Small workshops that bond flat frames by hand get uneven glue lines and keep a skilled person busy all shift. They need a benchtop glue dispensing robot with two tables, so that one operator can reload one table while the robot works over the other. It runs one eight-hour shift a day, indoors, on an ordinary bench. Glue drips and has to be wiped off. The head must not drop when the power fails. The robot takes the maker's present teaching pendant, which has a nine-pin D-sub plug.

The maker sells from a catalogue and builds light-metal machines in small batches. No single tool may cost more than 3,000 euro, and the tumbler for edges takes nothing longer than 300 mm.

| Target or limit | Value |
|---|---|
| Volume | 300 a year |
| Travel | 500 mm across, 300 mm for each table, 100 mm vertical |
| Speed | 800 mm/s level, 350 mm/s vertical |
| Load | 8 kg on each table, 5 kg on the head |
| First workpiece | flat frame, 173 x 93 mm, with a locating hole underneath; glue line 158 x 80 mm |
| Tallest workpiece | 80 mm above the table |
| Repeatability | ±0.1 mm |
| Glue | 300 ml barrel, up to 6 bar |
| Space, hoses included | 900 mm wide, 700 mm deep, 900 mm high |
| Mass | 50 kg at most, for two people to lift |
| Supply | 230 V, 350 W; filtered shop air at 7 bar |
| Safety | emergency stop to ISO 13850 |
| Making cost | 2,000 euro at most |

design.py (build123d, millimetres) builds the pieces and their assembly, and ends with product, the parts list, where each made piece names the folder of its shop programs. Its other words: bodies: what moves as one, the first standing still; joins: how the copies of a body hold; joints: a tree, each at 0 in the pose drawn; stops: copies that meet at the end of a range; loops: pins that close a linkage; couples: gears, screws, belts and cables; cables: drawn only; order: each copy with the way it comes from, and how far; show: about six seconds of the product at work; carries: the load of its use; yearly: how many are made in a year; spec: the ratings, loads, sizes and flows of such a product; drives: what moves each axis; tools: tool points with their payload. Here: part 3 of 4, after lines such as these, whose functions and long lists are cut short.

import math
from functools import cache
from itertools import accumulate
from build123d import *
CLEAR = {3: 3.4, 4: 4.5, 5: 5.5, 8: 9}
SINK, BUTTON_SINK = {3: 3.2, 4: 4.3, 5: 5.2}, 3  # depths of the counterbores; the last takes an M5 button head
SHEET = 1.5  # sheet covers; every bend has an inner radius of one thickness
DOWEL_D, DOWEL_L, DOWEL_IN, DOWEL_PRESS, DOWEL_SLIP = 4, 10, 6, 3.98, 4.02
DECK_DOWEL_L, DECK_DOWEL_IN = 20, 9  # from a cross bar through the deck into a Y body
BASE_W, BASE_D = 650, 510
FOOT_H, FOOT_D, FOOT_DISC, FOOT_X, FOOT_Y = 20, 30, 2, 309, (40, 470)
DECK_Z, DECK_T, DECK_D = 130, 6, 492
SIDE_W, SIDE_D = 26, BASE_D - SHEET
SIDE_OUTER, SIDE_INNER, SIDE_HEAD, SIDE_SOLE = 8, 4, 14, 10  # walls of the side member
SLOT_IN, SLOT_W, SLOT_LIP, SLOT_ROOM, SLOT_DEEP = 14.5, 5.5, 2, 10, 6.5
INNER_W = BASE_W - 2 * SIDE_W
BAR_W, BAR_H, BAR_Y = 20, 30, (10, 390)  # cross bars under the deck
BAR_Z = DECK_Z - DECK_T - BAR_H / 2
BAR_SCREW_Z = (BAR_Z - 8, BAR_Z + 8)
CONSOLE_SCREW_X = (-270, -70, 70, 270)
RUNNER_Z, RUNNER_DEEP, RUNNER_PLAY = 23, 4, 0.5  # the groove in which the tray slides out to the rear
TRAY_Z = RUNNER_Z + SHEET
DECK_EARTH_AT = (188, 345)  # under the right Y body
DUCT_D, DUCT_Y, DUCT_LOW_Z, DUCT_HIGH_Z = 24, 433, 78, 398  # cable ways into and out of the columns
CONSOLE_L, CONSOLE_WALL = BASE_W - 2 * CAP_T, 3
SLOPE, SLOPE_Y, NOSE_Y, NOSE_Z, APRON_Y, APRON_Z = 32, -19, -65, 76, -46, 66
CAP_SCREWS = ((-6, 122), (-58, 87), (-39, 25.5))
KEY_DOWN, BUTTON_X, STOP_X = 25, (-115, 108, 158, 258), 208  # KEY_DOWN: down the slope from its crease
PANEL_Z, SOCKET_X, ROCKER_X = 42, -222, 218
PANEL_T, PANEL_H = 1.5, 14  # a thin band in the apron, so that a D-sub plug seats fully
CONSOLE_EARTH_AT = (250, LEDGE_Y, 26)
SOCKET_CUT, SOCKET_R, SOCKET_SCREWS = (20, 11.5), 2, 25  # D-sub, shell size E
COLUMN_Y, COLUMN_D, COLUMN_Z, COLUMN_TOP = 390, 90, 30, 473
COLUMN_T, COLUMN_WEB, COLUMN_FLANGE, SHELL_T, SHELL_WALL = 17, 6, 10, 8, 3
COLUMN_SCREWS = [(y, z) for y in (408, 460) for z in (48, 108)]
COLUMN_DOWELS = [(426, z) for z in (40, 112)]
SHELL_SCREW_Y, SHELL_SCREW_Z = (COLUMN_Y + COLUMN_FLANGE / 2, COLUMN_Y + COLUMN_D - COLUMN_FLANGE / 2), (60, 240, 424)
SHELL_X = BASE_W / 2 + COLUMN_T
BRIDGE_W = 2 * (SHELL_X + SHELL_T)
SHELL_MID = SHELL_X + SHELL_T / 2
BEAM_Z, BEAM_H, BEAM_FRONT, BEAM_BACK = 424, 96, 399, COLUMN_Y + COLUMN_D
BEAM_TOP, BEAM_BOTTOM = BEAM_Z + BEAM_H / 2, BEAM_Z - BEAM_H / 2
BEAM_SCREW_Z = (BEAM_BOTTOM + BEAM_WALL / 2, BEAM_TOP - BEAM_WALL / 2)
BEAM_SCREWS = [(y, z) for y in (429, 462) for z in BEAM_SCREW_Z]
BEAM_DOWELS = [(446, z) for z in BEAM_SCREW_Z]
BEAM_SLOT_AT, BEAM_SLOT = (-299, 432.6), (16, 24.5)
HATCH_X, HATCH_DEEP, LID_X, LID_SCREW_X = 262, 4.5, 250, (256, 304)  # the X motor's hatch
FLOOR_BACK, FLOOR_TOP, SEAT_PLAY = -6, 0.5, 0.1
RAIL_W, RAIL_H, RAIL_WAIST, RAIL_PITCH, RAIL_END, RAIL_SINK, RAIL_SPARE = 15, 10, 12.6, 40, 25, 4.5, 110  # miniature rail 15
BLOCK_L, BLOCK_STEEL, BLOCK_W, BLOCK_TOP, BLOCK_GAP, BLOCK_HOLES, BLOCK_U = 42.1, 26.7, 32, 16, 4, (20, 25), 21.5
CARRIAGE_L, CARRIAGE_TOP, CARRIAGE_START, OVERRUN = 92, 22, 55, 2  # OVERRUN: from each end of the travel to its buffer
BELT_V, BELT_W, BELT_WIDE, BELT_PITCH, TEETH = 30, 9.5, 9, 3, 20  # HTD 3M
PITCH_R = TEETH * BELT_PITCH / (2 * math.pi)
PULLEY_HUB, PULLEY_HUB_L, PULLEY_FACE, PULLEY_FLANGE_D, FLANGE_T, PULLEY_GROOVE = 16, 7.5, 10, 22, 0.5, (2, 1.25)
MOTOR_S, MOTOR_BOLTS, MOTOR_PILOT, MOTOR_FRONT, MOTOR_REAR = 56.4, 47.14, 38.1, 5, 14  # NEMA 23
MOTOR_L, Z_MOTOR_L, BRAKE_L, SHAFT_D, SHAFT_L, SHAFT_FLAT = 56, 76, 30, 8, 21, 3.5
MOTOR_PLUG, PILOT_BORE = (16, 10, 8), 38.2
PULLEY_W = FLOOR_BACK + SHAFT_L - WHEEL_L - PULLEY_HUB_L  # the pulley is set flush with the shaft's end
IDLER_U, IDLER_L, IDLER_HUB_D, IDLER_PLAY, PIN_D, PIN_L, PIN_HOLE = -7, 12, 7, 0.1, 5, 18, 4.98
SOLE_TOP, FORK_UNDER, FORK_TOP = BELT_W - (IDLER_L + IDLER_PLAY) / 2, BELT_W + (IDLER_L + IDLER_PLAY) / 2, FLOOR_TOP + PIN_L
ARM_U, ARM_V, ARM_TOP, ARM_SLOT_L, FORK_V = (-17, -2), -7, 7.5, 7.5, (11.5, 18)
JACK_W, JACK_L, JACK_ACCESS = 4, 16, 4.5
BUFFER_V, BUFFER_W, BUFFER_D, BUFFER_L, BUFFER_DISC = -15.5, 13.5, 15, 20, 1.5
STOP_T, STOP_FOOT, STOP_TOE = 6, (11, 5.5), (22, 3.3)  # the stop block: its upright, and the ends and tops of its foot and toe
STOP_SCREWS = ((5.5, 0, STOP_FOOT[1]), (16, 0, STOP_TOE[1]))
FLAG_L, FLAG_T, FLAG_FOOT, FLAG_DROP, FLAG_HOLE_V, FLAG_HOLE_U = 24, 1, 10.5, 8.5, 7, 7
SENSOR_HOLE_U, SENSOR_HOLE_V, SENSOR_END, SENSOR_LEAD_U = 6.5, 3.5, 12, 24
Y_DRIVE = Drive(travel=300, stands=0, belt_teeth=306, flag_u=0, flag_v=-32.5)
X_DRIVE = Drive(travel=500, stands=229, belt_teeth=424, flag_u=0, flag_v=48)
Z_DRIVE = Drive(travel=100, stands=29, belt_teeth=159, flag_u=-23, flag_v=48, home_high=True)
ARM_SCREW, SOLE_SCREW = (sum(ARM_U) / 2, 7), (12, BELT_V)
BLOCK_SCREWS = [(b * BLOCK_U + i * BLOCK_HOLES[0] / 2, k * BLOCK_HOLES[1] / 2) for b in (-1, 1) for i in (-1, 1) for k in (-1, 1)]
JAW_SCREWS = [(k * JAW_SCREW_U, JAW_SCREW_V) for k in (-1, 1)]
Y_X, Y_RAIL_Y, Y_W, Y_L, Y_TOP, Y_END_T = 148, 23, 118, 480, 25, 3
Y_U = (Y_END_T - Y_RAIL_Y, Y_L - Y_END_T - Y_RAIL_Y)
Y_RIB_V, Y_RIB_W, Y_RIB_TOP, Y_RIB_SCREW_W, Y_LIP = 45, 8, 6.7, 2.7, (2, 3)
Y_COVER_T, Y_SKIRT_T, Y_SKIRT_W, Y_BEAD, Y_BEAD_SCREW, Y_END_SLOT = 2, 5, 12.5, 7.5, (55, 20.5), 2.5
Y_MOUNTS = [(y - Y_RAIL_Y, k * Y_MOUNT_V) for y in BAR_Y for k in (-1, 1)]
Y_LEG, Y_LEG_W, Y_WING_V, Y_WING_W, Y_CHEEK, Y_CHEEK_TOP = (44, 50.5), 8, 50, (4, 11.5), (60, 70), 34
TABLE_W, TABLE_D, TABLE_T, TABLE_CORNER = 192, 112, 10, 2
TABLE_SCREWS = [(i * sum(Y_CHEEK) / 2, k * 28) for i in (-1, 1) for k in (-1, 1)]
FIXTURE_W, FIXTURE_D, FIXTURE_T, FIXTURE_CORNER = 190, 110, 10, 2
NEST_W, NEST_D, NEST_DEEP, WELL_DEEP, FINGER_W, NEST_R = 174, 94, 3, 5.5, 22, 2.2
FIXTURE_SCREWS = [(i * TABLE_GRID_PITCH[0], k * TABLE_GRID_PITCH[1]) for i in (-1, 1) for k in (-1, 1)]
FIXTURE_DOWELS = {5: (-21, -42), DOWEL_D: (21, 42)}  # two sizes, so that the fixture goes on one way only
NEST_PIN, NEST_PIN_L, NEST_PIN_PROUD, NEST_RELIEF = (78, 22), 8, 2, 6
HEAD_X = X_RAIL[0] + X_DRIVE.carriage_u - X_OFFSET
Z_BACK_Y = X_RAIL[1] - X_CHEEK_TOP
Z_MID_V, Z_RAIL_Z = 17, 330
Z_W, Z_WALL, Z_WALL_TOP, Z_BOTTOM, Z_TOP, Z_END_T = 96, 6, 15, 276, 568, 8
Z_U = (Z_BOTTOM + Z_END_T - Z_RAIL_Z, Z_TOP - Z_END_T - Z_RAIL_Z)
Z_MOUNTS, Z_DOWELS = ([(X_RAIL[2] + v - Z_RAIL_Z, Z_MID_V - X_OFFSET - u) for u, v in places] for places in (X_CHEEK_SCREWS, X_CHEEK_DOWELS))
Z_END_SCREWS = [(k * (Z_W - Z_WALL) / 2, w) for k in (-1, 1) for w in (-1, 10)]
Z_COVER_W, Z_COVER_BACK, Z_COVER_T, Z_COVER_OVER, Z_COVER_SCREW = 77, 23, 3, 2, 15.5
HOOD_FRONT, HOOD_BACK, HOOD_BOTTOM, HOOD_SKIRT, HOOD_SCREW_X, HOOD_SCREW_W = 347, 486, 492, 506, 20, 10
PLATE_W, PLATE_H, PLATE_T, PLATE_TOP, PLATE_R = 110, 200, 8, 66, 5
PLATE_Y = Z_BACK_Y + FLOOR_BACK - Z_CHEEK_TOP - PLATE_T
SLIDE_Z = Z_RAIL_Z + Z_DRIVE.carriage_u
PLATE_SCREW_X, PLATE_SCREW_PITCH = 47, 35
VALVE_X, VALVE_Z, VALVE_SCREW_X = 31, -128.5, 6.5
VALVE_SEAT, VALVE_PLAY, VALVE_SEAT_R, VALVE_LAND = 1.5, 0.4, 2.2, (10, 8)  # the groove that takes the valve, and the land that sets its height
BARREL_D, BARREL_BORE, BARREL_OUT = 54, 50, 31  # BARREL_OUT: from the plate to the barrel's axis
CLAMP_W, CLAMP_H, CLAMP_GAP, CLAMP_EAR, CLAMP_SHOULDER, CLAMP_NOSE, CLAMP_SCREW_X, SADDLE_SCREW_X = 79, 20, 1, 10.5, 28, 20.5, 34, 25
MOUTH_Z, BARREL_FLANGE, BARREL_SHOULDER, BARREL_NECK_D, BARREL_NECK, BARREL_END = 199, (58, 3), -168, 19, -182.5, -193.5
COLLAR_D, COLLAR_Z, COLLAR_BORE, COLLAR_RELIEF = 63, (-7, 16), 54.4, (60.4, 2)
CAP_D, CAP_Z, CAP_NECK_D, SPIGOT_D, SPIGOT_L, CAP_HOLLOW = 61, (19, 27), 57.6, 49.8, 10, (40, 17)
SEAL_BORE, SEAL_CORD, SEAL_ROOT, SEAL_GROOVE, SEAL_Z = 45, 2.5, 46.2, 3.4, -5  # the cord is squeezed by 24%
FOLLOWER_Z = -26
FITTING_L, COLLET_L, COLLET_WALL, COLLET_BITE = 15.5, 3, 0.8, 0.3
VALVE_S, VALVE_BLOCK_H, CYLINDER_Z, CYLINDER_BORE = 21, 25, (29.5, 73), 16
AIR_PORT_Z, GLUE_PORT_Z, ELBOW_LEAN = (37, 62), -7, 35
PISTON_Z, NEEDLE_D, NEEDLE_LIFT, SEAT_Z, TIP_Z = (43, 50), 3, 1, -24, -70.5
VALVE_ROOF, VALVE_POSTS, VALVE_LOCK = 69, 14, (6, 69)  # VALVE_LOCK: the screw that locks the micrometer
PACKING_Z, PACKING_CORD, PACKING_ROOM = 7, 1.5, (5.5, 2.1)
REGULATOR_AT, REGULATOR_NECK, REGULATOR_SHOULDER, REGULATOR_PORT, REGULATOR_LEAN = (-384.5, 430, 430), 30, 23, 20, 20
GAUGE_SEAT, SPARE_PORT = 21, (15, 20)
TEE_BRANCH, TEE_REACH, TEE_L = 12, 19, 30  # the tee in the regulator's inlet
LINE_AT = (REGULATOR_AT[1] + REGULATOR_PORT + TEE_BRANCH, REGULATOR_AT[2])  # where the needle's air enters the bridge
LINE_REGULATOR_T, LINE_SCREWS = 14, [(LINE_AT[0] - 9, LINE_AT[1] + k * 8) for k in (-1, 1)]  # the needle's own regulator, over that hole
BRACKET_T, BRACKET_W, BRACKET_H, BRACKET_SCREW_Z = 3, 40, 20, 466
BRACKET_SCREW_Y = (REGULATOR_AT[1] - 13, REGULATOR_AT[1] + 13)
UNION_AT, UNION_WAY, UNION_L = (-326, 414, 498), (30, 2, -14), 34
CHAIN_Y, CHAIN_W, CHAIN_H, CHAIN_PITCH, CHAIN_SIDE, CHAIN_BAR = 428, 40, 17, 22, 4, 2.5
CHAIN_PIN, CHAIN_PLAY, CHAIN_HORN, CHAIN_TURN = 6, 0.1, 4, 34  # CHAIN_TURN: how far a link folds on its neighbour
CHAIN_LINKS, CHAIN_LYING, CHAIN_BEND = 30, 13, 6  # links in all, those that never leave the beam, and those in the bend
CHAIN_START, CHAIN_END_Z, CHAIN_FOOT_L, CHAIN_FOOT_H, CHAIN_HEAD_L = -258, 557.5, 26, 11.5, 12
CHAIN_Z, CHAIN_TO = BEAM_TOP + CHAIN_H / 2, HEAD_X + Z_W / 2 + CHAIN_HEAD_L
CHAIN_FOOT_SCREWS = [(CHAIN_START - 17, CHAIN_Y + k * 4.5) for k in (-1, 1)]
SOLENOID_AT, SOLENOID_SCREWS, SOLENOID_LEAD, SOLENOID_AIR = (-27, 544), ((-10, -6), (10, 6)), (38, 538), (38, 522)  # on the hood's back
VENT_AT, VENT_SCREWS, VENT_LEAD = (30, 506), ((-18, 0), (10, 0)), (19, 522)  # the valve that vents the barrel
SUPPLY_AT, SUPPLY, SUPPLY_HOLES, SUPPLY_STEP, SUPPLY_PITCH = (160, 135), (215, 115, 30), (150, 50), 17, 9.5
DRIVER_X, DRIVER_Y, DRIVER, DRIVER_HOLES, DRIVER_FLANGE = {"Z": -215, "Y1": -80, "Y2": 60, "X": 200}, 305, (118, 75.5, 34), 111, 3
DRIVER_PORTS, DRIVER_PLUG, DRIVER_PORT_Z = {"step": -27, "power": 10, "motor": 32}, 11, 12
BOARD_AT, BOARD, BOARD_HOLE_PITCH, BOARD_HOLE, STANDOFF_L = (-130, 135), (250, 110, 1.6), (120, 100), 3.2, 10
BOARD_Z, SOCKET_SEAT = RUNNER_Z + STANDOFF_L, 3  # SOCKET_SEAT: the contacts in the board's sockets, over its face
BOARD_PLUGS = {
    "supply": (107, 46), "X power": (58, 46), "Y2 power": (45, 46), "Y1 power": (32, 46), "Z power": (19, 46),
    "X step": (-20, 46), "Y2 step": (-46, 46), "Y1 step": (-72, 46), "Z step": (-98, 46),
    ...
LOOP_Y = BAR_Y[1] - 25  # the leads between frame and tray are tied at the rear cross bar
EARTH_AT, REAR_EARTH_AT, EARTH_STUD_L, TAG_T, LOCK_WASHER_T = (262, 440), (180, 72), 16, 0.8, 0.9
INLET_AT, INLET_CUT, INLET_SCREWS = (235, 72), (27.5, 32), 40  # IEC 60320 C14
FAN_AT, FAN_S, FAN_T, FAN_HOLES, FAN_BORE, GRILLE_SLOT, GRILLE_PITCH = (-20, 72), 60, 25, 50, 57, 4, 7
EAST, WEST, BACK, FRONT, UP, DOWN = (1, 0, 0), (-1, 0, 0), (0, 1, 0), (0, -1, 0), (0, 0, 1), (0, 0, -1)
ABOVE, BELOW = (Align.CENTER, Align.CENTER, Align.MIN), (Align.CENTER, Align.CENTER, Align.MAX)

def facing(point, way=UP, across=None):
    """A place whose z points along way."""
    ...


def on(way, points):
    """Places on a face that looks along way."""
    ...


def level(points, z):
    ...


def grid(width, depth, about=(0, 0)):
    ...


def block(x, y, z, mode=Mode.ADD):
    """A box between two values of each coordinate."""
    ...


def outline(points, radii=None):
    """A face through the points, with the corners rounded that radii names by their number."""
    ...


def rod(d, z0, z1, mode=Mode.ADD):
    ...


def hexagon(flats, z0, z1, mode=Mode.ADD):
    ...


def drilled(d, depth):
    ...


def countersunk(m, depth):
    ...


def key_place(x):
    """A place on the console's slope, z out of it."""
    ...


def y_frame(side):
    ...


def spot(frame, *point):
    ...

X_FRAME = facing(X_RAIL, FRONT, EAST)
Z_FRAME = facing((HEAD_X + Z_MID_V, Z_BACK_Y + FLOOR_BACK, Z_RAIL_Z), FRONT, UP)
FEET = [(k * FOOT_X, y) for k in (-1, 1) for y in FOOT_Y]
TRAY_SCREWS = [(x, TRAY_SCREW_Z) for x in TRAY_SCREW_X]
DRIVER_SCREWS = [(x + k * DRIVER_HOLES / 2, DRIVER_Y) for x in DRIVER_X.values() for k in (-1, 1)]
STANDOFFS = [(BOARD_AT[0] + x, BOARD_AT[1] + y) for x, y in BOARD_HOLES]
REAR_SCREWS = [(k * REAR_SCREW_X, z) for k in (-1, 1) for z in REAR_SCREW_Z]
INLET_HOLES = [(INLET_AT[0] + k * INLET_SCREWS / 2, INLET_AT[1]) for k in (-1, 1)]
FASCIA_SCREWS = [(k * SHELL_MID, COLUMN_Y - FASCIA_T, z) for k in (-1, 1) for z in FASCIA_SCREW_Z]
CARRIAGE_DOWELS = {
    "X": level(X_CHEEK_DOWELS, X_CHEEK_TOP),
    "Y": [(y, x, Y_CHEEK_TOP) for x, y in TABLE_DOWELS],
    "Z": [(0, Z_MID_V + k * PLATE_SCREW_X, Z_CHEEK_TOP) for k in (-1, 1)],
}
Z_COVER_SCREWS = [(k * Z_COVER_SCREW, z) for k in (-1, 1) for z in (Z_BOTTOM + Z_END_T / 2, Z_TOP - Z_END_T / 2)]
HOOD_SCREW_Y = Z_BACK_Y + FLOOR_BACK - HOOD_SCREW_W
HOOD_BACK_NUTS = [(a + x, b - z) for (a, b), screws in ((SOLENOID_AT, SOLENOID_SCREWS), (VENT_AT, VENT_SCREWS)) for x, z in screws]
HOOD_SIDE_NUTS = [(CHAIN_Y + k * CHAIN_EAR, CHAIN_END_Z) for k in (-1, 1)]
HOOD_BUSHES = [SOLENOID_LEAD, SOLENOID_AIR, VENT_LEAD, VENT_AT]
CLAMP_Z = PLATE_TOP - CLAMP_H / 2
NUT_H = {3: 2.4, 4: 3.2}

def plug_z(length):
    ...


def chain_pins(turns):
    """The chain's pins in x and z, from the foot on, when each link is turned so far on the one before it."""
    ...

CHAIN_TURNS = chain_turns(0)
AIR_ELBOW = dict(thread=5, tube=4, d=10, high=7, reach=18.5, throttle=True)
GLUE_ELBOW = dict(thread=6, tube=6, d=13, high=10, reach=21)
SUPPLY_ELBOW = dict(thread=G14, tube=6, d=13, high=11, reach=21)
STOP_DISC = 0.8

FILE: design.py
def d_shape(wide, high):
    lean = high * math.tan(math.radians(10))
    return outline([(lean - wide / 2, -high / 2), (wide / 2 - lean, -high / 2), (wide / 2, high / 2), (-wide / 2, high / 2)], dict.fromkeys(range(4), 2))


def make_socket_shell():
    """Its flange lies behind the panel, under z = 0."""
    with BuildPart() as shell:
        with BuildSketch():
            RectangleRounded(31, 12.5, 1)
        extrude(amount=-1)
        extrude(d_shape(18, 8.6), 6)
        extrude(Plane.XY.offset(-1) * d_shape(19, 10.5), -5)
        extrude(Plane.XY.offset(-1) * d_shape(16.8, 7.6), 7, mode=Mode.SUBTRACT)
        with GridLocations(SOCKET_SCREWS, 0, 2, 1):
            rod(5, -4, -1)  # its riveted nuts
            drilled(3, 4)
    return shell.part


def make_socket_insert():
    with BuildPart() as insert:
        extrude(Plane.XY.offset(-1) * d_shape(16.84, 7.64), 7.2)
        for y, count in ((1.42, 5), (-1.42, 4)):
            with Locations((0, y, 6.2)), GridLocations(2.77, 0, count, 1):
                drilled(1.2, 4)
    return insert.part


def make_jack_post():
    with BuildPart() as post:
        hexagon(4.8, 0, 4.8)
        rod(3, -6, 0)
        rod(2.8, 1, 4.8, Mode.SUBTRACT)
    return post.part


def supply_terminal(k):
    """L, N, earth, three times minus and three times plus."""
    return SUPPLY[0] / 2 - SUPPLY_STEP / 2, (k - 4) * SUPPLY_PITCH, 17


def make_power_supply():
    long, wide, high = SUPPLY
    with BuildPart() as supply:
        block((-long / 2, long / 2 - SUPPLY_STEP), (-wide / 2, wide / 2), (0, high))
        block((-long / 2, long / 2), (-wide / 2, wide / 2), (0, 1.5))
        block((0, long / 2 - 1), (-4.6 * SUPPLY_PITCH, 4.6 * SUPPLY_PITCH), (0, 24))
        with Locations(*[supply_terminal(k) for k in range(9)]):
            Box(SUPPLY_STEP, SUPPLY_PITCH - 1.5, 8, align=ABOVE, mode=Mode.SUBTRACT)
        with Locations((25, 0, high)), GridLocations(10, 0, 10, 1):
            Box(4, 80, 2, mode=Mode.SUBTRACT)
        with Locations((-68, 0, high)):
            drilled(58, 1)
        with on(DOWN, level(grid(*SUPPLY_HOLES), 0)):
            drilled(4, 4.5)
    return supply.part


def make_driver():
    long, wide, high = DRIVER
    with BuildPart() as driver:
        block((-long / 2, long / 2), (-wide / 2, wide / 2), (0, DRIVER_FLANGE))
        block((8 - long / 2, long / 2 - 8), (-wide / 2, wide / 2), (0, high))
        with Locations((0, wide / 2, high)), GridLocations(8, 0, 12, 1):
            Box(4, 36, 2 * (high - 6), mode=Mode.SUBTRACT)  # between the fins
        with Locations((0, 0, DRIVER_FLANGE)), GridLocations(DRIVER_HOLES, 0, 2, 1):
            drilled(CLEAR[4], DRIVER_FLANGE)
    return driver.part


def make_driver_plugs():
    with BuildPart() as plugs:
        for port, wide in (("step", 32), ("power", 11), ("motor", 21)):
            with Locations((DRIVER_PORTS[port], -(DRIVER[1] + DRIVER_PLUG) / 2, DRIVER_PORT_Z)):
                Box(wide, DRIVER_PLUG, 12)
    return plugs.part


INLET_TABS = {"live": (-7, -4), "neutral": (7, -4), "earth": (0, 7)}


def make_mains_inlet():
    with BuildPart() as inlet:
        with BuildSketch():
            RectangleRounded(31, 36, 2)
            SlotOverall(INLET_SCREWS + 10, 14)
        extrude(amount=3)
        with BuildSketch():
            RectangleRounded(INLET_CUT[0] - 0.4, INLET_CUT[1] - 0.4, 2)
        extrude(amount=-40)
        mouth = outline([(-12.3, -3.3), (12.3, -3.3), (12.3, 8.3), (7.3, 13.3), (-7.3, 13.3), (-12.3, 8.3)])
        extrude(Plane.XY.offset(3) * mouth, -16.5, mode=Mode.SUBTRACT)
        with Locations((-7, 3, -14), (7, 3, -14), (0, 7, -14)):
            Box(2, 4, 15.5, align=ABOVE)
        block((-12, 12), (-14, -6), (2, 3), Mode.SUBTRACT)  # the fuse drawer
        with Locations(*level(INLET_TABS.values(), -40)):
            Box(0.8, 6.3, 8, align=BELOW)
        with Locations((0, 0, 3)), GridLocations(INLET_SCREWS, 0, 2, 1):
            countersunk(3, 3)
    return inlet.part


def make_fan_frame():
    with BuildPart() as frame:
        with BuildSketch():
            RectangleRounded(FAN_S, FAN_S, 4)
            Circle(FAN_BORE / 2, mode=Mode.SUBTRACT)
            with Locations(*grid(FAN_HOLES, FAN_HOLES)):
                Circle(4.3 / 2, mode=Mode.SUBTRACT)
        extrude(amount=FAN_T)
        rod(31, 0, 3)
        with PolarLocations(22, 3, 90):
            Box(15, 3.5, 3, align=ABOVE)
    return frame.part


def make_fan_rotor():
    with BuildPart() as rotor:
        rod(31, 3, FAN_T - 1)
        with Locations((0, 0, 14)), PolarLocations(19.5, 7):
            Box(14, 1, 19, rotation=(45, 0, 0))
    return rotor.part


def make_ring_terminal():
    with BuildPart() as terminal:
        rod(8.5, 0, TAG_T)
        block((0, 9), (-2, 2), (0, TAG_T))
        with on(EAST, [(8, 0, 2.45)]):
            rod(4.9, 0, 10)
        rod(4.3, 0, TAG_T, Mode.SUBTRACT)
    return terminal.part


# Where each copy goes, what it moves with, and in which order it is fitted

PLACES, BODIES, JOINS, GROUPS = {}, {"frame": []}, [], []
SCREW_KINDS = {"Cap screw": "ISO4762", "Button screw": "ISO7380", "Flat screw": "ISO10642", "Set screw": "ISO4026"}


class Bench:
    """Steps of assembly. Places and ways are given in its frame, and what it fits moves with its body."""

    def __init__(self, body="frame", frame=Location(), steps=None):
        self.body, self.frame, self.steps = body, frame, [] if steps is None else steps

    def within(self, frame=Location(), body=None):
        """The same steps, seen from another frame or body."""
        return Bench(body or self.body, self.frame * frame, self.steps)

    def aside(self, frame=Location(), body=None):
        """Steps of their own, for what is built aside."""
        return Bench(body or self.body, self.frame * frame)

    def at(self, *point):
        return list(spot(self.frame, *point))

    def towards(self, way):
        return [round(c, 4) for c in (self.frame * facing((0, 0, 0), way)).z_axis.direction]

    def enter(self, name, place=Location(), body=None):
        PLACES.setdefault(name, []).append(self.frame * place)
        copy = f"{name}-{len(PLACES[name])}"
        BODIES.setdefault(body or self.body, []).append(copy)
        return copy

    def put(self, copies, way=UP, travel=60, **words):
        self.steps.append({"put": copies, "from": self.towards(way), "travel": travel, **words})
        return copies

    def fit(self, name, place=Location(), way=UP, travel=60, **words):
        return self.put([self.enter(name, place)], way, travel, **words)[0]

    def unit(self, names, place=Location(), way=UP, travel=60):
        return self.put([self.enter(name, place) for name in names], way, travel)

    def row(self, name, way, points, travel=10, **words):
        return self.put([self.enter(name, facing(point, way)) for point in points], way, travel, **words)

    def screws(self, kind, m, length, way, points, travel=None):
        return self.row(f"{kind} screw M{m}x{length}", way, points, travel or length + 2)

    def lay(self, name, place=Location(), how="threaded"):
        """A belt, chain or hose, which is laid in place."""
        copy = self.enter(name, place)
        self.steps.append({"put": [copy], "in_place": how})
        return copy

    def pressed(self, name, way, points, into):
        JOINS.extend([copy, into, "press"] for copy in self.row(name, way, points, 12))

    def dowels(self, way, points, into, d=DOWEL_D, length=DOWEL_L, deep=DOWEL_IN):
        """Dowels, pressed so deep into a face that looks along way."""
        self.pressed(f"Dowel {d}x{length}", way, [tuple(Vector(point) - Vector(way) * deep) for point in points], into)

    def bush(self, name, place, way, into):
        JOINS.append([self.fit(name, facing(place, way), way, 40), into, "press"])

    def take(self, name, group, way=UP, travel=60, **words):
        GROUPS.append({"group": name, "steps": group.steps})
        self.put(["@" + name], way, travel, **words)

def build_drive(bench, axis, drive, housing, moving):
    """Guide, stops, motor, belt and carriage of one axis, on the floor of its housing. Its screws go in with threadlocker."""
    kind, rotor, idler = axis[0], f"{axis} rotor", f"{axis} idler"
    size, length = ("Z motor", Z_MOTOR_L) if kind == "Z" else ("Motor", MOTOR_L)
    bench.fit(f"{kind} rail", travel=30)
    bench.screws("Cap", 3, 10, UP, level(drive.rail_holes, RAIL_H - RAIL_SINK))
    for k in (1, -1):
        bench.within(body=moving).fit(f"{kind} guide block", Pos(drive.carriage_u + k * BLOCK_U, 0, 0), WEST, drive.carriage_u + 50)
    bench.bush("Deck bush" if kind == "Y" else "Cable bush", (*drive.lead_hole, FLOOR_TOP), UP, housing)
    bench.fit("Home sensor", Pos(drive.sensor_u, drive.flag_v, FLOOR_TOP), travel=30)
    bench.screws("Button", 3, 8, UP, level(drive.sensor_holes, FLOOR_TOP + 3))
    buffers = []
    for stop in map(bench.within, drive.stops):
        stop.fit("Stop block", travel=30)
        for screw, screw_l in zip(STOP_SCREWS, (10, 8)):
            stop.screws("Flat", 4, screw_l, UP, [screw], 25)
        buffers.append(stop.unit(["Buffer", "Buffer stud"], facing((0, 0, BUFFER_W), EAST), EAST, STOP_T + 1)[0])

    arm = bench.aside()
    fork = arm.fit("Tensioner")
    arm.screws("Set", 3, JACK_L, WEST, [(-JACK_L, 0, JACK_W)])
    wheel = arm.within(Pos(IDLER_U, BELT_V, BELT_W))
    roller = wheel.enter("Idler", Rot(0, 0, math.degrees(drive.belt_phase / PITCH_R)), idler)
    wheel.put([roller, wheel.enter("Idler hub", Pos(0, 0, -IDLER_L / 2))], EAST, 40)
    JOINS.append([arm.fit("Idler pin", Pos(IDLER_U, BELT_V, FLOOR_TOP), travel=PIN_L + 2), fork, "press"])
    bench.take(f"{axis} tensioner", arm, WEST, 45)
    bench.screws("Cap", 4, 12, UP, [(*ARM_SCREW, ARM_TOP)])
    bench.screws("Button", 4, 8, UP, [(*SOLE_SCREW, SOLE_TOP)], 20)

    motor = bench.aside(Pos(drive.motor_u, BELT_V, FLOOR_BACK))
    shaft = motor.within(Rot(0, 0, math.degrees((drive.belt_phase - drive.span) / PITCH_R)), rotor)
    parts = [motor.enter(f"{size} stator"), shaft.enter(f"{size} rotor"), motor.enter(f"{size} caps")]
    parts.append(motor.enter(f"{size} plug", Pos(0, -MOTOR_S / 2, plug_z(length))))
    motor.put(parts + ([motor.enter("Z motor brake", Pos(0, 0, -length))] if kind == "Z" else []))
    hub = shaft.within(Pos(0, 0, PULLEY_W - FLOOR_BACK))
    pulley = hub.fit("Pulley", travel=25)
    hub.screws("Set", 3, 4, BACK, [(0, SHAFT_FLAT + 4, PULLEY_HUB_L / 2)])
    hub.screws("Set", 3, 4, EAST, [(SHAFT_D / 2 + 4, 0, PULLEY_HUB_L / 2)])
    bench.take(f"{axis} motor", motor, DOWN, 100)
    bench.screws("Cap", 4, 10, DOWN, level(drive.motor_holes, FLOOR_BACK - MOTOR_FRONT), 70)

    # The open belt is threaded round both wheels and its ends are laid in the jaw, which is drawn tight when the carriage is on.
    belt = bench.lay(f"{kind} belt", Pos(IDLER_U, BELT_V, BELT_W))
    slide = bench.within(Pos(drive.carriage_u, 0, 0), moving)
    jaw = slide.fit("Belt jaw", travel=20)
    slider = slide.aside()
    carriage = slider.fit(f"{kind} carriage")
    slider.dowels(UP, CARRIAGE_DOWELS[kind], carriage)
    slider.fit("Home flag", Pos(drive.flag_u, drive.flag_v, BLOCK_TOP), DOWN, 20)
    slider.screws("Button", 3, 6, DOWN, level(drive.flag_holes, BLOCK_TOP - FLAG_T))
    slide.take(f"{axis} carriage", slider, travel=30)
    slide.screws("Cap", 3, 6, UP, level(BLOCK_SCREWS, CARRIAGE_TOP - SINK[3]))
    slide.screws("Cap", 3, 14, UP, level(JAW_SCREWS, CARRIAGE_TOP - SINK[3]))

    along, out = bench.towards(EAST), bench.towards(UP)
    JOINTS.append({"name": axis, "type": "slide", "on": bench.body, "moves": moving, "at": slide.at(0, 0, RAIL_H / 2), "axis": along, "range": drive.ends})
    for name, u in ((rotor, drive.motor_u), (idler, IDLER_U)):
        JOINTS.append({"name": name, "type": "hinge", "on": bench.body, "moves": name, "at": bench.at(u, BELT_V, BELT_W), "axis": out})
    STOPS.extend({"joint": axis, "at": end, "between": [carriage, buffer]} for end, buffer in zip(drive.ends, buffers))
    COUPLES.append({"follows": rotor, "drive": axis, "ratio": 360 / (TEETH * BELT_PITCH), "between": [pulley, jaw], "belt": belt})
    COUPLES.append({"follows": idler, "drive": rotor, "between": [roller, pulley], "belt": belt})
    DRIVES.append({"joint": axis, "by": parts[:2], **RATINGS[kind]})


JOINTS, STOPS, LOOPS, COUPLES, DRIVES = [], [], [], [], []
# Holding torque over the pulley's radius gives 126 N on X and Y and 199 N on Z. On 24 V the 4 A windings keep about 84 N at
# 800 mm/s on X and Y, whose peak holds to 500 mm/s, and 160 N at 350 mm/s on Z. The steel-corded belts may pull 290 N.
RATINGS = {"X": dict(rated=60, peak=100, speed=800), "Y": dict(rated=60, peak=100, speed=800), "Z": dict(rated=99, peak=160, speed=350, brake=True)}


def build_earth_screw(bench, turns):
    """A ring terminal for each of the turns, on a serrated washer that bites into the bare metal."""
    bench.fit("Lock washer", travel=10)
    for k, turn in enumerate(turns):
        bench.fit("Ring terminal", Pos(0, 0, LOCK_WASHER_T + k * TAG_T) * Rot(0, 0, turn), travel=10)
    bench.screws("Button", 4, 8, UP, [(0, 0, LOCK_WASHER_T + len(turns) * TAG_T)])


def build_console(bench):
    console = bench.fit("Console")
    for x in BUTTON_X:
        key = bench.within(key_place(x))
        key.unit(["Push button", "Push button face"], travel=45)
        key.fit("Push button nut", Pos(0, 0, -CONSOLE_WALL - 3), DOWN, 36)
    key = bench.within(key_place(STOP_X))
    key.fit("Stop button disc", travel=10)
    key.unit(["Stop button", "Stop button head"], Pos(0, 0, STOP_DISC), travel=15)
    key.fit("Stop button nut", Pos(0, 0, -CONSOLE_WALL - 4), DOWN, 10)
    key.fit("Stop button contacts", Pos(0, 0, STOP_DISC), DOWN, 5)
    switch = bench.unit(["Mains switch", "Mains switch rocker"], facing((ROCKER_X, APRON_Y, PANEL_Z), FRONT), FRONT, 30)
    JOINS.append([switch[0], console, "snap"])
    bench.unit(["Pendant socket", "Pendant socket insert"], facing((SOCKET_X, APRON_Y + PANEL_T, PANEL_Z), FRONT), BACK, 10)
    bench.row("Jack post", FRONT, [(SOCKET_X + k * SOCKET_SCREWS / 2, APRON_Y, PANEL_Z) for k in (-1, 1)])
    build_earth_screw(bench.within(facing(CONSOLE_EARTH_AT, BACK)), (0,))
    for side, hand in SIDES:
        bench.fit(f"{hand} console cap", Pos(side * CONSOLE_L / 2, 0, 0), (side, 0, 0), 20)
        bench.screws("Flat", 4, 16, (side, 0, 0), [(side * BASE_W / 2, y, z) for y, z in CAP_SCREWS])


def build_base(bench):
    bars = bench.put([bench.enter("Cross bar", Pos(0, y, BAR_Z)) for y in BAR_Y])
    for bar, y in zip(bars, BAR_Y):
        bench.dowels(UP, [(k * Y_X, y, DECK_Z - DECK_T) for k in (-1, 1)], bar, length=DECK_DOWEL_L, deep=DECK_DOWEL_IN)
        for side, _ in SIDES:
            bench.dowels((side, 0, 0), [(side * INNER_W / 2, y, BAR_Z)], bar)
    for side, hand in SIDES:
        out = (side, 0, 0)
        member = bench.fit(f"{hand} side member", Pos(side * BASE_W / 2, 0, 0), out, 30)
        bench.screws("Cap", 5, 16, out, [(side * (INNER_W / 2 + SIDE_INNER), y, z) for y in BAR_Y for z in BAR_SCREW_Z])
        bench.dowels(out, [(side * BASE_W / 2, y, z) for y, z in COLUMN_DOWELS], member)
        JOINS.append([bench.fit("Slot strip", Pos(side * (BASE_W / 2 - SLOT_IN), 0, DECK_Z), travel=10), member, "snap"])
    for x, y in FEET:
        bench.unit(["Foot", "Foot stud"], Pos(x, y, FOOT_H), DOWN, 25)
    console = bench.aside()
    build_console(console)
    bench.take("console", console, FRONT, 30)
    bench.screws("Cap", 5, 30, BACK, [(x, BAR_W, BAR_Z) for x in CONSOLE_SCREW_X])
    deck = bench.aside()
    deck.fit("Deck", Pos(0, 0, DECK_Z - DECK_T))
    build_earth_screw(deck.within(facing((*DECK_EARTH_AT, DECK_Z - DECK_T), DOWN)), (0, 90))
    bench.take("deck", deck, travel=30)


def build_y_module(bench, axis, side):
    """One Y axis on the deck, with its table and fixture."""
    table, bench = f"table {axis[1]}", bench.within(y_frame(side))
    body = bench.fit("Y body", travel=20)
    bench.screws("Button", 5, 20, UP, level(Y_MOUNTS, FLOOR_TOP - BUTTON_SINK))
    build_drive(bench, axis, Y_DRIVE, body, table)
    cover = bench.aside()
    cover.fit("Y cover")
    for u, way, across in zip(Y_U, (WEST, EAST), (FRONT, BACK)):
        cover.fit("Y end plate", facing((u, 0, 0), way, across), way, 10)
        cover.screws("Button", 3, 8, way, [(u + way[0] * Y_END_T, k * Y_BEAD_SCREW[0], Y_BEAD_SCREW[1]) for k in (-1, 1)])
    bench.take(f"{axis} cover", cover, travel=45)
    for u, way in zip(Y_U, (WEST, EAST)):
        bench.screws("Button", 4, 10, way, [(u + way[0] * Y_END_T, k * Y_RIB_V, Y_RIB_SCREW_W) for k in (-1, 1)])
    top = bench.within(Pos(Y_DRIVE.carriage_u, 0, Y_CHEEK_TOP) * Rot(0, 0, -90), table)
    plate = top.fit("Table", travel=20)
    top.screws("Cap", 5, 12, UP, level(TABLE_SCREWS, TABLE_T - SINK[5]))
    for d, place in FIXTURE_DOWELS.items():
        top.dowels(UP, [(*place, TABLE_T)], plate, d)
    top, ledge = top.within(Pos(0, 0, TABLE_T)), FIXTURE_T - NEST_DEEP
    fixture = top.fit("Fixture", travel=20)
    top.screws("Cap", 3, 10, UP, level(FIXTURE_SCREWS, ledge - SINK[3]))
    top.dowels(UP, [(*NEST_PIN, ledge)], fixture, length=NEST_PIN_L, deep=NEST_PIN_L - NEST_PIN_PROUD)
    TOOLS.append({"on": fixture, "at": top.at(0, 0, ledge), "payload_kg": 8})


def push_in(bench, name, place, **parts):
    """A fitting with its blue ring and its other parts, each at its place."""
    fitting = bench.within(place)
    body, *others = fitting.put([fitting.enter(name)] + [fitting.enter(f"{name} {part}", at) for part, at in parts.items()], travel=12)
    JOINS.extend([other, body, "press"] for other in others)


def mouth(elbow):
    return facing((elbow["reach"], 0, elbow["high"]), EAST)


def leaning(point, way, toward, degrees):
    """A place that looks along way, whose x leans from upright toward a side."""
    s, c = math.sin(math.radians(degrees)), math.cos(math.radians(degrees))
    return facing(point, way, (toward[0] * s, toward[1] * s, c))


def build_bracket(bench):
    bench.fit("Regulator bracket", Pos(-BRIDGE_W / 2, REGULATOR_AT[1], REGULATOR_AT[2] + REGULATOR_SHOULDER) * Rot(0, 0, 180), WEST, 10)
    bench.screws("Button", 4, 10, WEST, [(-BRIDGE_W / 2 - BRACKET_T, y, BRACKET_SCREW_Z) for y in BRACKET_SCREW_Y])
    bench.row("Nut M4", EAST, [(SHELL_WALL - BRIDGE_W / 2, y, BRACKET_SCREW_Z) for y in BRACKET_SCREW_Y])


def build_needle_regulator(bench):
    """It keeps the needle's air at 5 bar, and its foot feeds the line through the cover."""
    bench.fit("Needle regulator", facing((-BRIDGE_W / 2, *LINE_AT), WEST, UP), WEST, 20)
    bench.screws("Cap", 3, 20, WEST, [(-BRIDGE_W / 2 - LINE_REGULATOR_T, y, z) for y, z in LINE_SCREWS])
    bench.row("Nut M3", EAST, [(SHELL_WALL - BRIDGE_W / 2, y, z) for y, z in LINE_SCREWS])


def build_regulator(bench):
    """The filter regulator hangs in its bracket on the left column's cover. It sets the barrel's pressure, which its gauge shows."""
    air = bench.within(Pos(*REGULATOR_AT))
    parts = [air.enter(name) for name in ("Regulator", "Regulator knob", "Regulator filter", "Regulator bowl", "Regulator drain")]
    air.put(parts + [air.enter(name, facing((-GAUGE_SEAT, 0, 0), WEST)) for name in ("Gauge", "Gauge dial")], DOWN, 50)
    air.fit("Regulator nut", Pos(0, 0, REGULATOR_SHOULDER + BRACKET_T), travel=45)
    push_in(air, "Supply elbow", leaning((0, -REGULATOR_PORT, 0), FRONT, EAST, REGULATOR_LEAN), ring=mouth(SUPPLY_ELBOW))
    push_in(air, "Air inlet", facing((0, REGULATOR_PORT, 0), BACK, UP), ring=Pos(0, 0, TEE_L), branch=facing((TEE_REACH, 0, TEE_BRANCH), EAST))


def build_bridge(bench):
    """The beam goes onto the right column's dowel holes, and the left column closes the bridge."""
    beam = bench.aside()
    profile = beam.fit("Beam")
    for side, _ in SIDES:
        beam.dowels((side, 0, 0), [(side * BASE_W / 2, y, z) for y, z in BEAM_DOWELS], profile)
    build_drive(beam.within(X_FRAME), "X", X_DRIVE, profile, "head")
    beam.fit("Motor lid", facing((0, BEAM_BACK + SHEET, BEAM_Z), FRONT), BACK, 10)
    beam.screws("Button", 4, 8, BACK, [(x, BEAM_BACK + SHEET, z) for x in LID_SCREW_X for z in BEAM_SCREW_Z])
    for side, hand in SIDES:
        out, web = (side, 0, 0), side * (BASE_W / 2 + COLUMN_WEB)
        column = bench.fit(f"{hand} column", Pos(side * BASE_W / 2, 0, 0), out, 20)
        bench.screws("Cap", 5, 16, out, [(web, y, z) for y, z in COLUMN_SCREWS])
        if side > 0:
            bench.take("beam", beam, WEST, 20)
        bench.screws("Cap", 5, 16, out, [(web, y, z) for y, z in BEAM_SCREWS])
        for name, z in (("Base bush", DUCT_LOW_Z), ("Column bush", DUCT_HIGH_Z)):
            bench.bush(name, (web, DUCT_Y, z), out, column)
        cover = bench.aside()
        shell = cover.fit(f"{hand} column cover", Pos(side * SHELL_X, 0, 0))
        cover.fit("Column cap", Pos(side * SHELL_MID, COLUMN_Y + COLUMN_D / 2, COLUMN_TOP) * Rot(0, 0, 90 - 90 * side), travel=10)
        cover.screws("Button", 3, 8, UP, [(side * SHELL_MID, y, COLUMN_TOP + SHEET) for y in SHELL_SCREW_Y])
        if side < 0:
            bench.bush("Web bush", (web, *LINE_AT), out, column)
            cover.bush("Cover bush", (SHELL_WALL - BRIDGE_W / 2, *LINE_AT), EAST, shell)
            build_bracket(cover)
            build_needle_regulator(cover)
        bench.take(f"{hand.lower()} column cover", cover, out, 30)
        bench.screws("Cap", 4, 10, out, [(side * (BRIDGE_W / 2 - SINK[4]), y, z) for y in SHELL_SCREW_Y for z in SHELL_SCREW_Z], 70)
    build_regulator(bench)
    bench.fit("Beam cover", way=FRONT, travel=30)
    bench.screws("Button", 4, 12, FRONT, FASCIA_SCREWS)


def build_head(bench):
    """The Z axis on the X carriage, and its hood with both air valves."""
    axis = bench.within(Z_FRAME, "head")
    housing = axis.fit("Z housing", travel=20)
    axis.screws("Button", 5, 12, UP, level(Z_MOUNTS, FLOOR_TOP - BUTTON_SINK))
    build_drive(axis, "Z", Z_DRIVE, housing, "slide")
    for u, way, across in zip(Z_U, (WEST, EAST), (FRONT, BACK)):
        end = axis.within(facing((u, Z_MID_V, 0), way, across))
        end.fit("Z end plate", travel=20)
        end.screws("Cap", 3, 14, UP, level(Z_END_SCREWS, Z_END_T))
    head = bench.within(Pos(HEAD_X, 0, 0), "head")
    front = Z_BACK_Y + FLOOR_BACK - Z_COVER_BACK
    head.fit("Z cover", facing((0, front, 0), FRONT), FRONT, 20)
    head.screws("Flat", 3, 8, FRONT, [(x, front - Z_COVER_T, z) for x, z in Z_COVER_SCREWS])

    hood = head.aside()
    sheet = hood.fit("Hood")
    hood.pressed("Clinch nut M3", FRONT, [(x, HOOD_BACK - SHEET, z) for x, z in HOOD_BACK_NUTS], sheet)
    hood.pressed("Clinch nut M3", WEST, [(Z_W / 2 - SHEET, y, z) for y, z in HOOD_SIDE_NUTS], sheet)
    for x, z in HOOD_BUSHES:
        hood.bush("Hood bush", (x, HOOD_BACK - SHEET, z), FRONT, sheet)
    for names, (x, z) in ((["Solenoid valve", "Solenoid coil"], SOLENOID_AT), (["Vent valve", "Vent coil"], VENT_AT)):
        hood.unit(names, facing((x, HOOD_BACK, z), BACK), BACK, 20)
    hood.screws("Cap", 3, 20, BACK, [(x, HOOD_BACK + 15, z) for x, z in HOOD_BACK_NUTS])
    hood.fit("Chain head", Pos(Z_W / 2 + CHAIN_HEAD_L, CHAIN_Y, CHAIN_END_Z) * Rot(0, 180, 0), EAST, 20)
    hood.screws("Cap", 3, 6, EAST, [(Z_W / 2 + CHAIN_BAR, y, z) for y, z in HOOD_SIDE_NUTS])
    head.take("hood", hood, UP, 90)
    head.screws("Button", 4, 8, UP, [(k * HOOD_SCREW_X, HOOD_SCREW_Y, Z_TOP + SHEET) for k in (-1, 1)])


def link_body(k):
    return f"link {k + 1}" if k >= CHAIN_LYING else "frame"


CHAIN_PLACES = [Pos(x, CHAIN_Y, z) * Rot(0, -way, 0) for (x, z), way in zip(chain_pins(CHAIN_TURNS), accumulate(CHAIN_TURNS))]


def build_chain(bench):
    """The drag chain, link by link from its foot to the hood, and the hose that feeds it."""
    bench.fit("Chain foot", CHAIN_PLACES[0], travel=20)
    bench.screws("Flat", 3, 10, UP, level(CHAIN_FOOT_SCREWS, BEAM_TOP + CHAIN_BAR))
    for k, (place, turn) in enumerate(zip(CHAIN_PLACES, CHAIN_TURNS)):
        body = link_body(k)
        bench.within(body=body).lay("Chain link", place)
        if k >= CHAIN_LYING:
            JOINTS.append({"name": body, "type": "hinge", "on": link_body(k - 1), "moves": body, "at": list(spot(place, 0, 0, 0)), "axis": list(FRONT),
                           "range": [-turn, CHAIN_TURN - turn], "limp": True})
    LOOPS.append({"between": [body, "head"], "at": [CHAIN_TO, CHAIN_Y, CHAIN_END_Z], "axis": list(FRONT)})
    union = bench.within(facing(UNION_AT, tuple(-Vector(UNION_WAY).normalized())))
    body, *rings = union.put([union.enter("Union"), union.enter("Union ring"), union.enter("Union ring", facing((0, 0, -UNION_L - 5), DOWN))])
    JOINS.extend([ring, body, "press"] for ring in rings)
    hose = bench.lay("Air hose")
    JOINS.extend([hose, ring, "press"] for ring in ("Supply elbow ring-1", rings[0]))


def build_dispenser(bench):
    """The tool plate with the needle valve and the glue barrel."""
    slide = bench.within(Pos(HEAD_X, PLATE_Y, SLIDE_Z), "slide")
    plate = slide.aside()
    plate.fit("Tool plate", facing((0, 0, 0), FRONT))
    plate.fit("Barrel saddle", Pos(0, -BARREL_OUT, CLAMP_Z), FRONT, 20)
    plate.screws("Flat", 4, 16, BACK, [(k * SADDLE_SCREW_X, PLATE_T, CLAMP_Z) for k in (-1, 1)])
    slide.take("tool plate", plate, FRONT, 20)
    slide.screws("Cap", 5, 12, FRONT, [(x, SINK[5], z) for x, z in grid(2 * PLATE_SCREW_X, PLATE_SCREW_PITCH)])

    valve = slide.aside(Pos(VALVE_X, VALVE_SEAT - VALVE_S / 2, VALVE_Z))
    parts = [valve.enter(name) for name in ("Valve cylinder", "Valve block", "Valve micrometer", "Valve nozzle", "Valve tip")]
    needle = valve.enter("Valve needle", body="needle")
    lock = valve.enter("Valve lock", facing((VALVE_LOCK[0], -VALVE_S / 2, VALVE_LOCK[1]), FRONT))
    valve.put(parts + [needle, lock, valve.enter("Valve packing", Pos(0, 0, PACKING_Z))])
    push_in(valve, "Glue elbow", leaning((VALVE_S / 2, 0, GLUE_PORT_Z), EAST, FRONT, ELBOW_LEAN), ring=mouth(GLUE_ELBOW))
    for z in AIR_PORT_Z:
        push_in(valve, "Air elbow", leaning((VALVE_S / 2, 0, z), EAST, FRONT, ELBOW_LEAN), ring=mouth(AIR_ELBOW), throttle=Pos(0, 0, AIR_ELBOW["high"] + AIR_ELBOW["d"] / 2))
    slide.take("valve", valve, FRONT, 20)
    slide.screws("Cap", 3, 25, FRONT, [(VALVE_X + k * VALVE_SCREW_X, VALVE_SEAT + 2 - VALVE_S, VALVE_Z) for k in (-1, 1)])
    JOINTS.append({"name": "needle", "type": "slide", "on": "slide", "moves": "needle", "at": valve.at(0, 0, PISTON_Z[0]), "axis": list(UP), "range": [0, NEEDLE_LIFT]})
    STOPS.extend({"joint": "needle", "at": at, "between": [needle, stop]} for at, stop in ((0, parts[3]), (NEEDLE_LIFT, parts[2])))
    DRIVES.append({"joint": "needle", "by": [parts[0], needle], "rated": 75, "peak": 92, "speed": 100})  # a 16 mm piston at 4 and 5 bar
    TOOLS.append({"on": parts[4], "at": valve.at(0, 0, TIP_Z), "payload_kg": 5})

    cap = slide.aside(Pos(0, -BARREL_OUT, MOUTH_Z))
    cap.fit("Barrel cap")
    cap.fit("Cap seal", Pos(0, 0, SEAL_Z), DOWN, 10)
    push_in(cap, "Barrel fitting", Pos(0, 0, CAP_Z[1]), ring=Pos(0, 0, FITTING_L))
    barrel = cap.aside()
    barrel.put([barrel.enter("Barrel"), barrel.enter("Barrel follower", Pos(0, 0, FOLLOWER_Z))])
    barrel.take("barrel cap", cap, UP, 20)
    barrel.fit("Barrel collar", way=DOWN, travel=-BARREL_END + COLLAR_Z[1] + 5)
    push_in(barrel, "Barrel fitting", facing((0, 0, BARREL_END), DOWN), ring=Pos(0, 0, FITTING_L))
    slide.take("barrel", barrel, FRONT, 60)
    clamp = slide.fit("Barrel clamp", Pos(0, -BARREL_OUT, CLAMP_Z), FRONT, 35)
    slide.screws("Cap", 4, 16, FRONT, [(k * CLAMP_SCREW_X, SINK[4] - BARREL_OUT - CLAMP_GAP / 2 - CLAMP_EAR, CLAMP_Z) for k in (-1, 1)])
    hose = bench.within(body="slide").lay("Glue hose")
    JOINS.extend([[clamp, "Barrel-1", "clamp"], [hose, "Barrel fitting ring-2", "press"], [hose, "Glue elbow ring-1", "press"]])


def build_earth_point(bench, sheet, turns):
    """A clinched stud, with a ring terminal for each of the turns between two locked nuts."""
    JOINS.append([bench.fit("Earth stud", way=DOWN, travel=EARTH_STUD_L + 2), sheet, "press"])
    z, locked_nut = SHEET, [("Lock washer", LOCK_WASHER_T, 0), ("Nut M4", NUT_H[4], 0)]
    for name, high, turn in locked_nut + [("Ring terminal", TAG_T, turn) for turn in turns] + locked_nut:
        bench.fit(name, Pos(0, 0, z) * Rot(0, 0, turn), travel=EARTH_STUD_L + 2)
        z += high


def build_electrics(bench):
    """Supply, drivers, board and rear panel are a drawer: after four screws it slides out to the rear, with its leads plugged in."""
    tray = bench.aside()
    sheet = tray.fit("Tray", Pos(0, 0, RUNNER_Z))
    tray.pressed("Clinch nut M4", DOWN, level(DRIVER_SCREWS, RUNNER_Z), sheet)
    tray.pressed("Clinch nut M4", FRONT, [(x, SIDE_D - SHEET, z) for x, z in TRAY_SCREWS], sheet)
    tray.pressed("Standoff", UP, level(STANDOFFS, RUNNER_Z), sheet)
    tray.fit("Power supply", SUPPLY_PLACE, travel=20)
    tray.screws("Button", 4, 5, DOWN, level(grid(*SUPPLY_HOLES, SUPPLY_AT), RUNNER_Z))
    for x in DRIVER_X.values():
        tray.unit(["Stepper driver", "Stepper driver plugs"], Pos(x, DRIVER_Y, TRAY_Z), travel=20)
    tray.screws("Button", 4, 8, UP, level(DRIVER_SCREWS, TRAY_Z + DRIVER_FLANGE))
    tray.fit("Controller board", Pos(*BOARD_AT, BOARD_Z), travel=20)
    tray.screws("Button", 3, 6, UP, level(STANDOFFS, BOARD_Z + BOARD[2]))
    build_earth_point(tray.within(Pos(*EARTH_AT, RUNNER_Z)), sheet, (90, 270, 180, 0))

    rear, inside = bench.aside(), BASE_D - SHEET
    panel = rear.fit("Rear panel", Pos(0, BASE_D, 0))
    build_earth_point(rear.within(facing((REAR_EARTH_AT[0], BASE_D, REAR_EARTH_AT[1]), FRONT)), panel, (270,))
    rear.fit("Mains inlet", INLET_PLACE, BACK, 55)
    rear.screws("Flat", 3, 8, BACK, [(x, BASE_D + 3, z) for x, z in INLET_HOLES])
    rear.row("Nut M3", FRONT, [(x, inside, z) for x, z in INLET_HOLES])
    rear.unit(["Fan frame", "Fan rotor"], facing((FAN_AT[0], inside, FAN_AT[1]), FRONT), FRONT, 20)
    rear.screws("Button", 4, 35, BACK, [(x, BASE_D, z) for x, z in grid(FAN_HOLES, FAN_HOLES, FAN_AT)])
    rear.row("Lock nut M4", FRONT, [(x, inside - FAN_T, z) for x, z in grid(FAN_HOLES, FAN_HOLES, FAN_AT)])
    tray.take("rear panel", rear, BACK, 60)
    tray.screws("Button", 4, 8, BACK, [(x, BASE_D, z) for x, z in TRAY_SCREWS])
    bench.take("drawer", tray, BACK, BASE_D + 10)
    bench.screws("Button", 4, 8, BACK, [(x, BASE_D, z) for x, z in REAR_SCREWS])


SIDES, TOOLS = ((1, "Right"), (-1, "Left")), []
SUPPLY_PLACE = Pos(*SUPPLY_AT, TRAY_Z) * Rot(0, 0, 180)
INLET_PLACE = facing((INLET_AT[0], BASE_D, INLET_AT[1]), BACK, WEST)
LINE = Bench()
build_base(LINE)
build_y_module(LINE, "Y1", -1)
build_y_module(LINE, "Y2", 1)
build_bridge(LINE)
build_head(LINE)
build_chain(LINE)
build_dispenser(LINE)
build_electrics(LINE)

for part, host in (
    ("Push button face", "Push button"), ("Regulator knob", "Regulator"), ("Regulator filter", "Regulator"), ("Regulator drain", "Regulator bowl"),
    ("Gauge dial", "Gauge"), ("Solenoid coil", "Solenoid valve"), ("Vent coil", "Vent valve"), ("Barrel follower", "Barrel"),
    ("Valve cylinder", "Valve block"), ("Valve tip", "Valve nozzle"), ("Pendant socket insert", "Pendant socket"),
):
    JOINS.extend([f"{part}-{k + 1}", f"{host}-{k + 1}", "press"] for k in range(len(PLACES[part])))

AIR_HOSE = (PLACES["Supply elbow ring"][0], [(-366, 402, 477), (-346, 409, 497)], PLACES["Union ring"][0])
GLUE_HOSE = (PLACES["Barrel fitting ring"][1], [(-30, 295, 380), (-12, 292, 353), (7, 292, 324)], PLACES["Glue elbow ring"][0])


# Cables and hoses
# Each lead ends in a keyed plug, a crimp or a tab, and the looms are tied at the tray, the bushes and both ends of the chain;
# the ties and the board's mating plugs are left undrawn

CABLES = []
BROWN, LIGHT_BLUE, GREEN, RED, SLATE = "brown plastic", "#4a8fd8 plastic", "#7fb03a plastic", "red plastic", "dark grey plastic"


def station(body, point, way):
    return [body, [round(c, 1) for c in point], [round(c, 3) for c in way]]


def route(d, corners):
    """The way of a cable by its corners: x, y, z, then its body if that is not the frame."""
    points = [Vector(*corner[:3]) for corner in corners]
    bodies = [corner[3] if len(corner) > 3 else "frame" for corner in corners]
    ways = [(b - a).normalized() for a, b in zip(points, points[1:])]
    through = [station(bodies[0], points[0], ways[0])]
    for body, point, before, after in zip(bodies[1:], points[1:], ways, ways[1:]):
        reach = 3.2 * d * math.tan(math.radians(before.get_angle(after)) / 2)
        through += [station(body, point - before * reach, before), station(body, point + after * reach, after)] if reach > 1 else [station(body, point, after)]
    return through + [station(bodies[-1], points[-1], ways[-1])]


def lead(d, finish, *corners):
    CABLES.append({"d": d, "finish": finish, "through": route(d, corners)})


def chain_lead(d, finish, y, before, after):
    """A cable or hose that lies at y in every link of the drag chain, with its corners before and after."""
    links = [station(link_body(k), spot(place, CHAIN_PITCH / 2, y - CHAIN_Y, 0), place.x_axis.direction) for k, place in enumerate(CHAIN_PLACES)]
    first, last = (CHAIN_START, y, CHAIN_Z), (CHAIN_TO, y, CHAIN_END_Z, "head")
    CABLES.append({"d": d, "finish": finish, "through": route(d, [*before, first]) + links[CHAIN_LYING - 1:] + route(d, [last, *after])})


def loop(d, finish, start, on_head, on_slide, end):
    """A hose that arches from the head to the slide; start and end are each a point and a way."""
    through = [["head", list(point)] for point in on_head] + [["slide", list(point)] for point in on_slide]
    CABLES.append({"d": d, "finish": finish, "through": [station("head", *start), *through, station("slide", *end)]})


def into(ring):
    return ring.position, -ring.z_axis.direction

def from_board(plug, z, pin=0):
    """Up from a plug of the board to the level z."""
    x, y = BOARD_AT[0] + BOARD_PLUGS[plug][0] + pin, BOARD_AT[1] + BOARD_PLUGS[plug][1]
    return (x, y, BOARD_Z + BOARD[2] + SOCKET_SEAT), (x, y, z)


def from_driver(axis, port, z):
    x, y = DRIVER_X[axis] + DRIVER_PORTS[port], DRIVER_Y - DRIVER[1] / 2 - DRIVER_PLUG
    return (x, y, TRAY_Z + DRIVER_PORT_Z), (x, y - 20, TRAY_Z + DRIVER_PORT_Z), (x, y - 20, z)


def from_sensor(frame, drive, depth, body="frame"):
    """From a home sensor's plug through the hole behind it."""
    points = (drive.sensor_u + SENSOR_END, drive.flag_v, 4.3), (*drive.lead_hole, 4.3), (*drive.lead_hole, -depth)
    return [(*spot(frame, *point), body) for point in points]


def up_column(side, y):
    x = side * (SHELL_X - 2)
    return (x, y, DUCT_LOW_Z), (x, y, DUCT_HIGH_Z)


def up_to_chain(x, y):
    """Up the left column and through the beam."""
    return (x, y, DUCT_LOW_Z), *up_column(-1, y), (BEAM_SLOT_AT[0], y, DUCT_HIGH_Z), (BEAM_SLOT_AT[0], y, CHAIN_Z)


def service_loop(x, start, end, high=84, low=71.5):
    """Back under the deck and forward again over the drawer, so that this can be pulled out by 360."""
    return (x, start, high), (x, LOOP_Y, high), (x, LOOP_Y, low), (x, end, low)


def on_head(*points):
    return [(HEAD_X + x, y, z, "head") for x, y, z in points]


def wire_mains():
    rocker = facing((ROCKER_X, APRON_Y, PANEL_Z), FRONT)
    for k, (core, colour) in enumerate((("live", BROWN), ("neutral", LIGHT_BLUE))):
        upper, lower = (spot(rocker, 5 - 10 * k, side * 5.5, -26) for side in (1, -1))
        (x, y, z), lane = spot(INLET_PLACE, *INLET_TABS[core], -48), 289 - 4 * k
        lead(2.5, colour, upper, (upper[0], 5 + 8 * k, upper[2]), *service_loop(lane, 60, 150, low=62), (lane, 150, 40), (lane, 400 - 8 * k, 40), (x, 445 - 8 * k, z), (x, y, z))
        (x, y, z), lane, behind, beside = spot(SUPPLY_PLACE, *supply_terminal(k)), 280 - 4 * k, 200 + 5 * k, 44 - 6 * k
        on_tray = (lane - 20, behind, 30), (beside, behind, 30), (beside, y, z + 1.2), (x, y, z + 1.2)
        lead(2.5, colour, lower, (lower[0], 20 + 8 * k, lower[2]), *service_loop(lane, 100, behind, low=62), *on_tray)
    console, deck_in, deck_out, first, second, third, fourth, rear = (spot(place, 18, 0, 2.45) for place in PLACES["Ring terminal"])
    x, y, z = spot(INLET_PLACE, *INLET_TABS["earth"], -48)
    lead(2.5, GREEN, (x, y, z), (x, 450, z), (205, 450, 62), (205, 490, 38), (first[0], 490, first[2]), first)
    x, y, z = spot(SUPPLY_PLACE, *supply_terminal(2))
    lead(2.5, GREEN, second, (second[0], 370, 30), (130, 370, 30), (130, 210, 30), (32, 210, 30), (32, y, z + 1.2), (x, y, z + 1.2))
    lead(2.5, GREEN, third, (rear[0], *third[1:]), (*rear[:2], third[2]), rear)
    lane = 294
    lead(2.5, GREEN, fourth, (lane, *fourth[1:]), (lane, 150, fourth[2]), (lane, 150, 62), (lane, deck_in[1], 62), (lane, *deck_in[1:]), deck_in)
    lead(2.5, GREEN, deck_out, (deck_out[0], 290, deck_out[2]), (lane, 90, deck_out[2]), (lane, 40, 88), (lane, console[1], 60), (lane, *console[1:]), console)
    for k, colour, pin in ((3, SLATE, -2.5), (6, RED, 2.5)):
        x, y, z = spot(SUPPLY_PLACE, *supply_terminal(k))
        lead(3, colour, (x, y, z), (x, y, 66), *from_board("supply", 66, pin)[::-1])


def wire_console():
    wires = [(spot(key_place(x), side * 2.4, 0, -37), plug, side * 1.25) for plug, x in zip(("start 1", "purge", "homing", "start 2"), BUTTON_X) for side in (-1, 1)]
    wires += [(spot(key_place(STOP_X), x, y, STOP_DISC - 34), "stop", 2.5 * k - 3.75) for k, (x, y) in enumerate(grid(8.8, 8.8))]
    for k, (tab, plug, pin) in enumerate(wires):
        z = 56 + 2 * k
        lead(1.6, (RED, SLATE)[k % 2], tab, (tab[0], tab[1] + 8, z), (tab[0], 30, z), *service_loop(2.2 * k - 14, 60 + 2 * k, 150 - 3 * k), *from_board(plug, 71.5, pin)[::-1])
    socket = (SOCKET_X, APRON_Y + PANEL_T + 6, PANEL_Z), (SOCKET_X, 20, PANEL_Z)
    lead(4, SLATE, *socket, (-37, 80, 90), (-37, LOOP_Y, 90), (-19, LOOP_Y, 71), (-19, 160, 71), *from_board("pendant", 71)[::-1])
    for side, colour in ((-1, RED), (1, SLATE)):
        x, z, top = FAN_AT[0] - 18 + side, FAN_AT[1] - 27, 55 - side
        on_tray = (8 + side, 88, top), (8 + side, 110, 27), (8 + side, 200, 27), (side - 10, 250, 27), (side - 10, 440, 27)
        lead(1.6, colour, *from_board("fan", top, side * 1.25), *on_tray, (x, 465, z), (x, BASE_D - SHEET - FAN_T, z))


LANES = {"barrel air": 416.5, "needle air": 422.6, "X home": 423.5, "Z home": 426.3, "motor": 430.4, "brake": 434.7, "solenoid": 438, "vent": 441.3}


def wire_axes():
    for axis in DRIVER_X:
        for port, z in (("step", 62), ("power", 66.5)):
            lead(4, SLATE, *from_board(f"{axis} {port}", z), *from_driver(axis, port, z)[::-1])
    plug = Y_DRIVE.motor_u, BELT_V - MOTOR_S / 2 - MOTOR_PLUG[1], FLOOR_BACK + plug_z(MOTOR_L)
    for axis, side, lane, home_lane in (("Y1", -1, -70, -270), ("Y2", 1, 195, -265)):
        x, y, z = spot(y_frame(side), *plug)
        lead(5, SLATE, *from_driver(axis, "motor", z), (lane, 370, z), (lane, y, z), (x, y, z))
        high, (_, top) = 100 + 2 * side, from_board(f"{axis} home", 71.5)
        lead(2.5, SLATE, *from_sensor(y_frame(side), Y_DRIVE, DECK_Z - FLOOR_BACK - high), *service_loop(home_lane, 140, top[1], high), *from_board(f"{axis} home", 71.5)[::-1])
    x, y, z = spot(X_FRAME, X_DRIVE.motor_u, BELT_V - MOTOR_S / 2 - 7, FLOOR_BACK + plug_z(MOTOR_L) + MOTOR_PLUG[2] / 2)
    start = from_driver("X", "motor", DUCT_LOW_Z)
    lead(5, SLATE, *start, (start[0][0], DUCT_Y, DUCT_LOW_Z), *up_column(1, DUCT_Y), (x, DUCT_Y, z), (x, y, z))
    y = LANES["X home"]
    lead(2.5, SLATE, *from_board("X home", DUCT_LOW_Z), (-284, 160, DUCT_LOW_Z), (-284, y, DUCT_LOW_Z), *up_column(-1, y), (-275, y, DUCT_HIGH_Z), *from_sensor(X_FRAME, X_DRIVE, 24)[::-1])
